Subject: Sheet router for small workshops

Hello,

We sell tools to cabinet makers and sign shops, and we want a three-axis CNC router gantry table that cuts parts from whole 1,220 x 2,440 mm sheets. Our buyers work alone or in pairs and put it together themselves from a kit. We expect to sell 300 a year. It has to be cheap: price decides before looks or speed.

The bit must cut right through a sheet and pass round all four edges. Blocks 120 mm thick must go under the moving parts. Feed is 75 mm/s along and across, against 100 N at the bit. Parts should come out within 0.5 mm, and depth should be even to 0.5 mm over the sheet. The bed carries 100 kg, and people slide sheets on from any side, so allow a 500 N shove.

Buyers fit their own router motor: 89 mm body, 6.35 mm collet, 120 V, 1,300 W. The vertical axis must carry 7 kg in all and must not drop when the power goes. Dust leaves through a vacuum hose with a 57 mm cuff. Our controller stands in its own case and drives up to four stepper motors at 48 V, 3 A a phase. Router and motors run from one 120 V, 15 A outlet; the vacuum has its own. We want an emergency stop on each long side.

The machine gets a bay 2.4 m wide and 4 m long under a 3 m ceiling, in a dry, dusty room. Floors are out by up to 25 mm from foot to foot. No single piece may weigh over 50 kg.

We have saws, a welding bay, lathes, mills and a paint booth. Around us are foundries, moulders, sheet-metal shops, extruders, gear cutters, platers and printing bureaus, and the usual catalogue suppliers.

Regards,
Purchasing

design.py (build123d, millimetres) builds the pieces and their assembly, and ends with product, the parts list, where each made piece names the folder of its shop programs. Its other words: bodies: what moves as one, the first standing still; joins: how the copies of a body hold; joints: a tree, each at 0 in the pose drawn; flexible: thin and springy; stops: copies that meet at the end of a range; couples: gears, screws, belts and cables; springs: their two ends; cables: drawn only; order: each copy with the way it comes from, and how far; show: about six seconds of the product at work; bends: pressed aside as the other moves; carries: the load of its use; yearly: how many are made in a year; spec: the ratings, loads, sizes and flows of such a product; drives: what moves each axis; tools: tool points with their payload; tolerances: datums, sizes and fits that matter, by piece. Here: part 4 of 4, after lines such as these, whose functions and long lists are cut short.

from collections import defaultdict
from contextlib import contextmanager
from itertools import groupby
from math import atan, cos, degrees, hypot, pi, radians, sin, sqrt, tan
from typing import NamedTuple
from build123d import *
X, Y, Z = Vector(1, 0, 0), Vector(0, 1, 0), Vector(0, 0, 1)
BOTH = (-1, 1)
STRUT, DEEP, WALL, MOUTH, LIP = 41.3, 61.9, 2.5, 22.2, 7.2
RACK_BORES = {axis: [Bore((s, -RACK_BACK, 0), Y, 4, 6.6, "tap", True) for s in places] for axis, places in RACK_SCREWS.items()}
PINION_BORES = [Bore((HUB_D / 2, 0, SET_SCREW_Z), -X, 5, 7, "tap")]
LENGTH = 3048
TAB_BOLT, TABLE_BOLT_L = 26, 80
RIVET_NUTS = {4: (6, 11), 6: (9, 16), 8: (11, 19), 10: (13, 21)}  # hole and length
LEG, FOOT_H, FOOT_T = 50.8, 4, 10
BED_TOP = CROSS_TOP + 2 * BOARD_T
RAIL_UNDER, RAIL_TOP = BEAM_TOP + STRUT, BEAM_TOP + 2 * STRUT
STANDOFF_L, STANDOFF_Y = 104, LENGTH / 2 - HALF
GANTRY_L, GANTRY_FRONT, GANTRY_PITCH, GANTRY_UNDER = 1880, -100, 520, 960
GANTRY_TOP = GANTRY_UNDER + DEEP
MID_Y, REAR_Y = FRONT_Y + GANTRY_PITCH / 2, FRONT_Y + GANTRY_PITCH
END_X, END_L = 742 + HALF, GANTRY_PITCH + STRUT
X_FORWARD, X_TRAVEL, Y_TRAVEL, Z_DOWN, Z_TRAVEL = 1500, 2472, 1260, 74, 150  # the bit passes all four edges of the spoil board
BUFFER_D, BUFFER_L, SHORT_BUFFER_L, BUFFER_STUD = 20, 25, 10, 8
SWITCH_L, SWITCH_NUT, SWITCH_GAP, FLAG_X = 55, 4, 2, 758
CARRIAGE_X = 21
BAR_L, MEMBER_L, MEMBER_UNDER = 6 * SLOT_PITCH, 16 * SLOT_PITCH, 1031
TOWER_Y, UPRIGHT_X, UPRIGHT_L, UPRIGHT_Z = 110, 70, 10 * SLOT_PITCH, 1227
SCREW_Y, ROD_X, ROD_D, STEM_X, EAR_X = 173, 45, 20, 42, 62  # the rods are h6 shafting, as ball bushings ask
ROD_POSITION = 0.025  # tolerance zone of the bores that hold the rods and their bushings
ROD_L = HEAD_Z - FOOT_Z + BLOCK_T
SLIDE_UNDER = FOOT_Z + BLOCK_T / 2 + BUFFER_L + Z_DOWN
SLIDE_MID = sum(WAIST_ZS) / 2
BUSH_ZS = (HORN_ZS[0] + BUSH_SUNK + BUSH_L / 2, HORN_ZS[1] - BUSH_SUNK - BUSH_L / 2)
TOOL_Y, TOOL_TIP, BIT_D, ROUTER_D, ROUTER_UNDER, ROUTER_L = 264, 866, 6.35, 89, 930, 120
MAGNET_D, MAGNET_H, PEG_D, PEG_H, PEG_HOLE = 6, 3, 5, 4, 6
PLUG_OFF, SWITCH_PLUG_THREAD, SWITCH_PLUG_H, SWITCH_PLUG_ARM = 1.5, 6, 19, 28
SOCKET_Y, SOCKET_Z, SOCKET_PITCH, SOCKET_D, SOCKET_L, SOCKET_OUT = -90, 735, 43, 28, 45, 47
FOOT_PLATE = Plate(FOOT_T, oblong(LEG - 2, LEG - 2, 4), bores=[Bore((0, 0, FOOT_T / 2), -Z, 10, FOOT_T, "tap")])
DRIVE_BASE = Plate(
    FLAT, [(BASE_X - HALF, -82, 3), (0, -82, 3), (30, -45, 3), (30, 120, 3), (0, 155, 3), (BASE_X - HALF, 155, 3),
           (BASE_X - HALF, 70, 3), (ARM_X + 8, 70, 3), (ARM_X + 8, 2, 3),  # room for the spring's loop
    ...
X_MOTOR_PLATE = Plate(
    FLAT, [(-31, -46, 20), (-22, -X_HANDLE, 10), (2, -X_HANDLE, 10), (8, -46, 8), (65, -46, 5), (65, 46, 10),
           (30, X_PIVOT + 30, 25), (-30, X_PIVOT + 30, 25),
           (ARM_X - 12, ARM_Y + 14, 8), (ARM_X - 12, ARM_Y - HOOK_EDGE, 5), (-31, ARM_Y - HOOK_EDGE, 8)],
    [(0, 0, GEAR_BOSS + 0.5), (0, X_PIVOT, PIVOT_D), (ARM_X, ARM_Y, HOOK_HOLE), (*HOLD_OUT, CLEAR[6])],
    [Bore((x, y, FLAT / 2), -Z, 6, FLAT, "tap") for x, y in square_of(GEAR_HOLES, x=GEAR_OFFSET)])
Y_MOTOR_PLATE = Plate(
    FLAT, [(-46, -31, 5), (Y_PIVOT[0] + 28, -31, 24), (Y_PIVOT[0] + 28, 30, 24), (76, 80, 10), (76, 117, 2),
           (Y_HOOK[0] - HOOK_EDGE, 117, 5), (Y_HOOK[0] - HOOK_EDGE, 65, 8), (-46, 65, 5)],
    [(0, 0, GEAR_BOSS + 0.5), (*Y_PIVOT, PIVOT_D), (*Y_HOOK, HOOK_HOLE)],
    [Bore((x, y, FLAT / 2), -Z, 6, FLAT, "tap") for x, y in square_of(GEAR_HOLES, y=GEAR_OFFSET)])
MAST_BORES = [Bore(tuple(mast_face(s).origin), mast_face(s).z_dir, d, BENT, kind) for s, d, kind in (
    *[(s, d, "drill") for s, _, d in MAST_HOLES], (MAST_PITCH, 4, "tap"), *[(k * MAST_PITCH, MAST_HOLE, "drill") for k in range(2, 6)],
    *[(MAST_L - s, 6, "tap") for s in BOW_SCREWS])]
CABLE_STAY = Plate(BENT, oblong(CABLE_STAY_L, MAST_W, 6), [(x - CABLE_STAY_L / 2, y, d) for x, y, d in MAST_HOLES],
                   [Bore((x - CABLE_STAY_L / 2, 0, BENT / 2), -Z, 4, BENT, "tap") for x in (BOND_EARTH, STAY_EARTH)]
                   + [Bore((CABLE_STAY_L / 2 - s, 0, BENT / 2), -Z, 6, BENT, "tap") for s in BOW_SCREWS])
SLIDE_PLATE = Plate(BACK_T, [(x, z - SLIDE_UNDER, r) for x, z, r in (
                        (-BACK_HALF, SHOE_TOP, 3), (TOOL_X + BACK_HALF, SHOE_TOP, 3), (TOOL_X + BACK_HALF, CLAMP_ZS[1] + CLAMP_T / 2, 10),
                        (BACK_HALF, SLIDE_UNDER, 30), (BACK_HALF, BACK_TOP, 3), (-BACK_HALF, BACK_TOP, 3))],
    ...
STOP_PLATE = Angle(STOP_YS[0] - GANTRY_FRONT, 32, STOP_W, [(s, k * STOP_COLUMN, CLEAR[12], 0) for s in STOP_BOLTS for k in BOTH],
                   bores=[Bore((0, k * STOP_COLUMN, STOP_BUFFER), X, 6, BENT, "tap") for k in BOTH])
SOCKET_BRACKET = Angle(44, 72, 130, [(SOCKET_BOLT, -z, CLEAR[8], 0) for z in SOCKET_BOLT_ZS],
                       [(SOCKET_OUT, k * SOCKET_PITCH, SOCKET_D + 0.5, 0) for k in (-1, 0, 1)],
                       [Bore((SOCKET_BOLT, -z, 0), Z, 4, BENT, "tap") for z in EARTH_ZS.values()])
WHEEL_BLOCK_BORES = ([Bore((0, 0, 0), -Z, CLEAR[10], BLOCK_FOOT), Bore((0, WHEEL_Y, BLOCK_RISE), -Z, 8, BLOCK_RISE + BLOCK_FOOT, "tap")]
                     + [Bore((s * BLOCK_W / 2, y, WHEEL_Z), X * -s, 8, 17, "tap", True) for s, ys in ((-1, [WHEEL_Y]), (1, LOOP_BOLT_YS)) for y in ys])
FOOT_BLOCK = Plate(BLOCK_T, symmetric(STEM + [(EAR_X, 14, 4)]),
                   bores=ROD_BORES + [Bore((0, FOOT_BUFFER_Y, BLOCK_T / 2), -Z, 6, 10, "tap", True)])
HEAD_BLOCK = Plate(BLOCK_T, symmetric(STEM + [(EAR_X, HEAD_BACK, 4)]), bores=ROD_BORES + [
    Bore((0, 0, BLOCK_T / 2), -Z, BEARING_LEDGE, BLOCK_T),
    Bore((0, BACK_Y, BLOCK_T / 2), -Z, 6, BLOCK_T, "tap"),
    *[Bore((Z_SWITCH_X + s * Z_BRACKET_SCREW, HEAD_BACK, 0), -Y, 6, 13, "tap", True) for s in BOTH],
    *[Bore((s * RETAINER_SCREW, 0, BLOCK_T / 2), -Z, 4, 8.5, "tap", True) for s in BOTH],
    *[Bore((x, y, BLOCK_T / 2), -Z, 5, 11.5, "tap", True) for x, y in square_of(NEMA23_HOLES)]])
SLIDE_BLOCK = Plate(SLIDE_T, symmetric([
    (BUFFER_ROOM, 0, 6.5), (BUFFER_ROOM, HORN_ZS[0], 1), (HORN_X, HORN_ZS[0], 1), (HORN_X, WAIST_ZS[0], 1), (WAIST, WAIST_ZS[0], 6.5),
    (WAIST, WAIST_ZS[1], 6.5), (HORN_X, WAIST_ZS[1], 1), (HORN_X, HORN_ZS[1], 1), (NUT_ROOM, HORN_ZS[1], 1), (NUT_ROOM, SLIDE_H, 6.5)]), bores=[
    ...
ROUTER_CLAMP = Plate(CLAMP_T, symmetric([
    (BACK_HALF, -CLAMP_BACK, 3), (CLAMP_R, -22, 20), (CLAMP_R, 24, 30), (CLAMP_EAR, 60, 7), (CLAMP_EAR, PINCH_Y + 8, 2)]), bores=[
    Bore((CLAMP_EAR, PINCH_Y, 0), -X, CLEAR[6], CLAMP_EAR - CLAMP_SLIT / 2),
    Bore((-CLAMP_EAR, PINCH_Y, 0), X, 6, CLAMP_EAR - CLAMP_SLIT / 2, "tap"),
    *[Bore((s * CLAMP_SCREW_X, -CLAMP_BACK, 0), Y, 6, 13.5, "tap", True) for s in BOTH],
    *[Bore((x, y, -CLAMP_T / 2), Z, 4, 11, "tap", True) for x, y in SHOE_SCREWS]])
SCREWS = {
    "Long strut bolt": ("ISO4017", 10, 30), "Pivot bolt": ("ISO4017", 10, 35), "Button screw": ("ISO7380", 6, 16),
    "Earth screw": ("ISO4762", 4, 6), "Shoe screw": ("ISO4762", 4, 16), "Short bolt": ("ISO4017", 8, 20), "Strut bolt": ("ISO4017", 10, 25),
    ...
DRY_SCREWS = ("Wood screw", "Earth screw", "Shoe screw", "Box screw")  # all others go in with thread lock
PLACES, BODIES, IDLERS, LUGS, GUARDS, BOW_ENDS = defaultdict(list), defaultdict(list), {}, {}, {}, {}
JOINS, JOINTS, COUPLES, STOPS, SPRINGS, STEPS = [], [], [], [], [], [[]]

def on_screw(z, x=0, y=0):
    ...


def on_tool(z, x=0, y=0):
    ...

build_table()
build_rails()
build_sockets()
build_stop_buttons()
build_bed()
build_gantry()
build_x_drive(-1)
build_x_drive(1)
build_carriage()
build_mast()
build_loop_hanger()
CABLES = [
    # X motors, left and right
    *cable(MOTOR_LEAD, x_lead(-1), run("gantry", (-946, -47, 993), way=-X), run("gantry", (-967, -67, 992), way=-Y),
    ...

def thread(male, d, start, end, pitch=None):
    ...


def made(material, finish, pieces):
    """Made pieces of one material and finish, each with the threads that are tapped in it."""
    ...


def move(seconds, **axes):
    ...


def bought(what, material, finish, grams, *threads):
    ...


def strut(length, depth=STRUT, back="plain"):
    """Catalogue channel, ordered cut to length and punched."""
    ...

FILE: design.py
def close_bores(points):
    """Bores that keep the two guide rods parallel; each pair is finished in one set-up."""
    return {"general": "ISO 2768-mK", "features": [{"at": point, "size": "H7", "position": ROD_POSITION} for point in points]}


STEEL, STRIP, ALUMINIUM, ACETAL, BRONZE = "mild steel S235", "galvanised steel DX51D", "aluminium 6061-T6", "acetal (POM)", "phosphor bronze"
STRONG_STEEL = "structural steel S355"  # its cold-forming quality S355MC
GEARED = "geared stepper motor NEMA 34, 1.8 deg, 3 A, spur gearbox 3.6:1, 2.8 N m at the output"
STEPPER = "stepper motor NEMA 23, 1.8 deg, 1.4 A, 0.98 N m"
LEAD_SCREW = "lead screw 1/2-10 Acme with turned end and anti-backlash nut"
ROUTER = "router motor 89 mm, 120 V 1300 W, 23000 rpm, double insulated, with switch and 6.35 mm collet"
STOP_STATION = "emergency stop station, latching, normally closed, 24 V 3 A"
SOCKET_THREAD = thread(True, SOCKET_D, Z * 0, Z * -15, 1.5)

product = {
    "name": "CNC router gantry table",
    "yearly": 300,
    "pieces": {
        **made(STEEL, "#1b2152 paint", {
            "Side beam": [], "Cross member": [], "End tab": [], "Leg": [], "Leg cap": [],
            "Foot plate": FOOT_PLATE.bores, "Knee angle": [], "Cross brace": [], "Long brace": [], "Brace pad": []}),
        **made(STRONG_STEEL, "#1b2152 paint", {"Rail bracket": []}),
        **made(STRONG_STEEL, "zinc steel", {"Mast": MAST_BORES, "Cable stay": CABLE_STAY.bores, "Right wheel bracket": [], "Left wheel bracket": []}),
        **made("plywood", "birch plywood", {"Base board": []}),
        **made("MDF", "beech", {"Spoil board": []}),
        **made("MDF", "white paint", {"Edge strip": []}),
        **made(STRIP, "zinc steel", {"Rack strip": []}),
        **made(STEEL, "zinc steel", {
            "Socket bracket": SOCKET_BRACKET.bores, "Gusset": [], "Stop plate": STOP_PLATE.bores, "Carriage stop": [],
            "Drive base": DRIVE_BASE.bores, "X motor plate": X_MOTOR_PLATE.bores, "Y motor plate": Y_MOTOR_PLATE.bores,
            "Spring anchor": [], "Spring arm": [], "Tall angle": [], "Hanger": [], "Pivot hanger": [], "Switch bracket": [],
            "Cross plate": [], "Tower stay": [], "Top strap": [], "Bearing retainer": [], "Crush sleeve": [],
            "Standoff plate": [], "Loop hanger": [], "Bow clamp": [], "Keeper sleeve": []}),
        **made("steel C45", "dark grey steel", {"X rack": RACK_BORES["X"], "Y rack": RACK_BORES["Y"]}),
        **made("steel C45", "blackened steel", {"Pinion": PINION_BORES}),
        **made("free-cutting steel 11SMnPb30", "zinc steel", {"Short spacer": [], "Long spacer": [], "Roller spacer": []}),
        **made("hardened shaft steel", "steel", {"Guide rod": []}),
        **made(ALUMINIUM, "aluminium", {
            "Wheel block": WHEEL_BLOCK_BORES, "Foot block": FOOT_BLOCK.bores, "Head block": HEAD_BLOCK.bores,
            "Router clamp": ROUTER_CLAMP.bores, "Motor spacer": [], "Tower spacer": []}),
        **made(ALUMINIUM, "grey anodised aluminium", {"Slide cover": []}),
        **made(ALUMINIUM, "dark grey anodised aluminium", {"Slide plate": SLIDE_PLATE.bores, "Slide block": SLIDE_BLOCK.bores}),
        **made(ACETAL, "black plastic", {"Load wheel": [], "Guide roller": [], "Carriage wheel": []}),
        **made(BRONZE, "bronze", {"Pivot bush": []}),
        **made("PETG", "grey plastic", {"Dust shoe": [], "Brush ring": []}),
        **made("rubber EPDM", "black rubber", {"Grommet": []}),
        "Rail": strut(LENGTH), "Standoff": strut(STANDOFF_L), "Gantry beam": strut(GANTRY_L, DEEP), "End member": strut(END_L),
        "Carriage member": strut(MEMBER_L, back="slotted"), "Cross bar": strut(BAR_L, back="slotted"), "Upright": strut(UPRIGHT_L, back="slotted"),
        **{name: {"bought": f"{standard} {'' if standard == 'WOOD' else 'M'}{d}x{length}" + " with thread lock" * (name not in DRY_SCREWS)}
           for name, (standard, d, length) in SCREWS.items()},
        "Table bolt": bought("serrated flange bolt M8 x 80, threaded to the head", STEEL, "zinc steel", 34, thread(True, 8, Z * 0, Z * -TABLE_BOLT_L)),
        **{f"Rivet nut M{d}": bought(f"knurled rivet nut M{d}, flush head", STEEL, "zinc steel", round((hole ** 2 - d ** 2) * length / 160, 1),
                                     thread(False, d, Z * 0, Z * length))
           for d, (hole, length) in RIVET_NUTS.items()},
        "Lock washer": bought("toothed lock washer M4, DIN 6797", "spring steel", "zinc steel", 0.1),
        "Earth lug": bought("crimp ring terminal M4 for 4 mm2", "copper", "nickel", 2),
        **{f"{ring} ring {size}": {"bought": f"BEARING {size}"} for ring in ("Inner", "Outer") for size in (608, 626)},
        "Nut M6": {"bought": "ISO4032 M6"},
        "Lock nut": {"bought": "ISO7040 M8"},
        "Washer M10": bought("heavy washer M10, DIN 7349", STEEL, "zinc steel", 12.7),
        "Flange nut M8": bought("serrated flange nut M8, DIN 6923", STEEL, "zinc steel", 7, thread(False, 8, Z * 0, Z * 8)),
        "Flange nut M10": bought("serrated flange nut M10, DIN 6923", STEEL, "zinc steel", 12, thread(False, 10, Z * 0, Z * 10)),
        "Channel nut": bought("strut channel nut M10 with top spring", STEEL, "zinc steel", 35, thread(False, 10, Z * 0, Z * 8)),
        "Levelling foot": bought("levelling foot M10 x 50 with locking patch", STEEL, "zinc steel", 75, thread(True, 10, Z * FOOT_H, Z * 55)),
        "Buffer": bought("rubber buffer 20 x 25 with M6 stud", "rubber", "black rubber", 14, thread(True, 6, Z * 0, Z * -BUFFER_STUD)),
        "Short buffer": bought("rubber buffer 20 x 10 with M6 stud", "rubber", "black rubber", 8, thread(True, 6, Z * 0, Z * -BUFFER_STUD)),
        "Keeper": bought("wide washer 11 x 34 x 3, DIN 440", STEEL, "zinc steel", 19),
        "Slide bush": bought("linear ball bushing 20 x 32 x 45, self-aligning, adjustable, greased, with two wipers", "bearing steel 100Cr6", "steel", 70),
        "Circlip": {**bought("internal circlip 32 x 1.2, DIN 472", "spring steel", "blackened steel", 2.5), "flexible": True},
        "Gearhead": bought(GEARED, "aluminium A380", "black paint", 1050),
        "Gearhead shaft": bought(GEARED, "steel C45", "steel", 50),
        "Stepper flange": bought(GEARED, "aluminium A380", "aluminium", 170),
        "Stepper stack": bought(GEARED, STEEL, "black paint", 1350),
        "Stepper cap": bought(GEARED, "aluminium A380", "aluminium", 180),
        "Drive spring": {**bought("extension spring 2.2 x 16, 24 coils, 3.8 N/mm, 166 N at 33 mm stretch", "spring steel", "zinc steel", 34), "flexible": True},
        "Z motor": bought(STEPPER, STEEL, "black paint", 640),
        "Z motor shaft": bought(STEPPER, "steel C45", "steel", 10),
        "Coupling": bought("helical beam coupling 25 x 28, clamp hubs, bores 6.35", ALUMINIUM, "black anodised aluminium", 30),
        "Lead screw": bought(LEAD_SCREW, "steel C45", "blackened steel", 280, thread(True, 8, Z * 0, Z * 11)),
        "Lead nut": bought(LEAD_SCREW, ACETAL, "black plastic", 13),
        "Lead nut spring": bought(LEAD_SCREW, "spring steel", "steel", 4),
        "Lead nut sleeve": bought(LEAD_SCREW, ACETAL, "black plastic", 3),
        "Router body": bought(ROUTER, "aluminium A380", "aluminium", 1900),
        "Router cap": bought(ROUTER, "PA6-GF30", "black plastic", 250),
        "Router spindle": bought(ROUTER, "steel C45", "blackened steel", 120),
        "Collet": bought(ROUTER, "spring steel", "steel", 12),
        "Router bit": bought("straight router bit 6.35 x 60, two flutes", "tool steel O1", "steel", 13),
        "Brush skirt": {**bought("nylon strip brush on a 4 x 5 back, bristles 62 long", "PA6", "black plastic", 50), "flexible": True},
        "Magnet": {"bought": f"MAGNET {MAGNET_D}x{MAGNET_H}"},
        "Hose clip": bought("worm-drive hose clip 50 to 70, 9 wide, DIN 3017", "stainless steel 304", "steel", 22),
        "Dust hose": bought("ribbed vacuum hose 2-1/2 inch x 2.4 m with cuffs", "HDPE", "#26262a plastic", 640),
        "Hose strap": bought("hook and loop strap, 48 wide", "fabric", "grey fabric", 16),
        "Cable bow end": bought("end of one glass-fibre spring strip 38 x 2 x 1750", "FR4", "black plastic", 12),
        **{name: bought("cable tie 4.8 x 200", "PA6", "grey plastic", 1) for name in ("Cable tie", "Arch tie")},
        "Tape wrap": bought("adhesive harness tape, wound 70 wide", "PVC", "black plastic", 10),
        "Loop clip": bought("P-clip 30 x 20 for M8, DIN 3016", STEEL, "zinc steel", 40),
        "Bend guard": bought("rubber cable sleeve 22 x 30 x 60", "rubber", "black rubber", 23),
        "Cable clip": bought("cushioned P-clip for a 4 mm lead", STEEL, "zinc steel", 2),
        "Motor plug": bought("keyed in-line plug and socket, 4 poles, 125 V 5 A", "zinc", "nickel", 26),

        "Switch plug": bought("keyed angled M12 plug, 3 poles, 60 V 4 A", "brass C360", "black plastic", 14,
                              thread(False, 12, Z * 0, Z * (SWITCH_PLUG_THREAD + 2))),
        "Motor plug clip": bought("self-adhesive spring clip for 15 mm", "PA6", "black plastic", 1.3),
        "Router plug clip": bought("self-adhesive spring clip for 20 mm", "PA6", "black plastic", 1.6),
        "Router plug": bought("keyed in-line mains plug and socket, 2 poles, 250 V 16 A", "PA6", "black plastic", 40),
        "Home switch": bought("inductive proximity home switch M12 x 1, 24 V, 4 mm range, with connector", "brass C360", "nickel", 30,
                              thread(True, 12, Z * 0, Z * SWITCH_L)),
        "Switch nut": bought("sensor nut M12 x 1", "brass C360", "nickel", 4, thread(False, 12, Z * 0, Z * SWITCH_NUT)),
        "Motor socket": bought("keyed panel socket, 16 poles, 250 V 10 A", "zinc", "nickel", 70, SOCKET_THREAD),
        "Signal socket": bought("keyed panel socket, 10 poles, 60 V 5 A", "zinc", "nickel", 70, SOCKET_THREAD),
        "Mains socket": bought("keyed panel socket with 15 A fuse, 3 poles with earth, 250 V", "zinc", "nickel", 70, SOCKET_THREAD),
        "Socket nut": bought("panel nut M28 x 1.5", "brass C360", "nickel", 14, thread(False, SOCKET_D, Z * 0, Z * 5, 1.5)),
        "Stop box": bought(STOP_STATION, "PC", "yellow plastic", 140),
        "Emergency stop button": bought(STOP_STATION, "PC", "red plastic", 25),
    },
    "tolerances": {
        **{name: close_bores([[s * ROD_X, 0, 0] for s in BOTH]) for name in ("Foot block", "Head block")},
        "Slide block": close_bores([[s * ROD_X, z, 0] for s in BOTH for z in BUSH_ZS]),
        "Guide rod": {"general": "ISO 2768-mK", "features": [{"at": [ROD_D / 2, 0, ROD_L / 2], "size": "h6"}]}},
    "bodies": dict(BODIES),
    "joins": JOINS,
    "joints": [
        # The gantry stands on its rails by its weight; its keepers catch it after 1.75 of lift
        {"name": "X", "type": "slide", "on": "table", "moves": "gantry", "at": [0, MID_Y, RAIL_TOP], "axis": Y,
         "range": [-X_FORWARD, X_TRAVEL - X_FORWARD]},
        {"name": "Y", "type": "slide", "on": "gantry", "moves": "carriage", "at": [CARRIAGE_X, MID_Y, GANTRY_TOP], "axis": X,
         "range": [s * Y_TRAVEL / 2 - CARRIAGE_X for s in BOTH]},
        # At the lower stop the bit is 4 mm into the spoil board, to cut through a sheet or to skim the bed
        {"name": "Z", "type": "slide", "on": "carriage", "moves": "slide", "at": on_screw(SLIDE_UNDER + SLIDE_MID), "axis": Z,
         "range": [-Z_DOWN, Z_TRAVEL - Z_DOWN]},
        *JOINTS],
    "couples": COUPLES,
    "stops": STOPS,
    "springs": SPRINGS,
    "bends": [["Brush skirt-1", "Spoil board-1"], ["Brush skirt-1", "Edge strip-1"]],
    # 2.8 N m on a 25 mm pinion holds 220 N, and the two X motors step together; 0.98 N m on the screw gives 700 N at 30%
    "drives": [
        # Both X motors drive this joint, and the ratings are their sum; only the left one is named
        {"joint": "X", "by": ["Gearhead-1", "Gearhead shaft-1"], "rated": 300, "peak": 440, "speed": 75},
        {"joint": "Y", "by": ["Gearhead-3", "Gearhead shaft-3"], "rated": 150, "peak": 220, "speed": 75},
        {"joint": "Z", "by": ["Z motor-1", "Z motor shaft-1"], "rated": 400, "peak": 700, "speed": 20},
        {"joint": "spindle", "by": ["Router body-1", "Router spindle-1"], "rated": 0.35, "peak": 0.7, "speed": 138000}],
    "tools": [{"on": "Router bit-1", "at": on_tool(TOOL_TIP), "payload_kg": 7}],
    "carries": [{"on": ["Spoil board-1"], "newtons": 1000}],
    # The controller stands in a case of its own and feeds three keyed sockets:
    #   48 V 8 A, motor socket: drivers 1 and 2 (3 A a phase) to the X motors, 3 (3 A) to Y, 4 (1.4 A) to Z, by screened 4 x 0.75 leads
    #   24 V 0.5 A, signal socket: inputs 1 to 4 from the home switches X left, X right, Y and Z, by 3 x 0.25 leads;
    #     the two stop buttons, by 2 x 0.5 leads, lie in series in the coil of the contactor that feeds the 48 V supply and the router
    #   120 V 15 A, mains socket with its fuse, switched in the controller: the router (11 A) by a 2 x 1.5 cord;
    #     earth by 4 mm2 fine-stranded wires to the table, from studs there to gantry and carriage, and on to the slide
    "cables": CABLES,
    "order": STEPS[0],
    "show": [
        move(0.7, X=300, Y=-450, spindle=720),
        move(0.6, Z=BED_TOP - TOOL_TIP + 0.5, spindle=1440),
        move(1.2, X=-1100, spindle=2880),
        move(0.9, Y=450, spindle=3960),
        move(1.2, X=300, spindle=5400),
        move(0.9, Y=-450, spindle=6480),
        move(0.6, Z=40, spindle=7200),
        move(0.7, X=0, Y=0, Z=0, spindle=7920)],
    "spec": {"grams": 252000, "volts": 120, "watts": 1700},
}
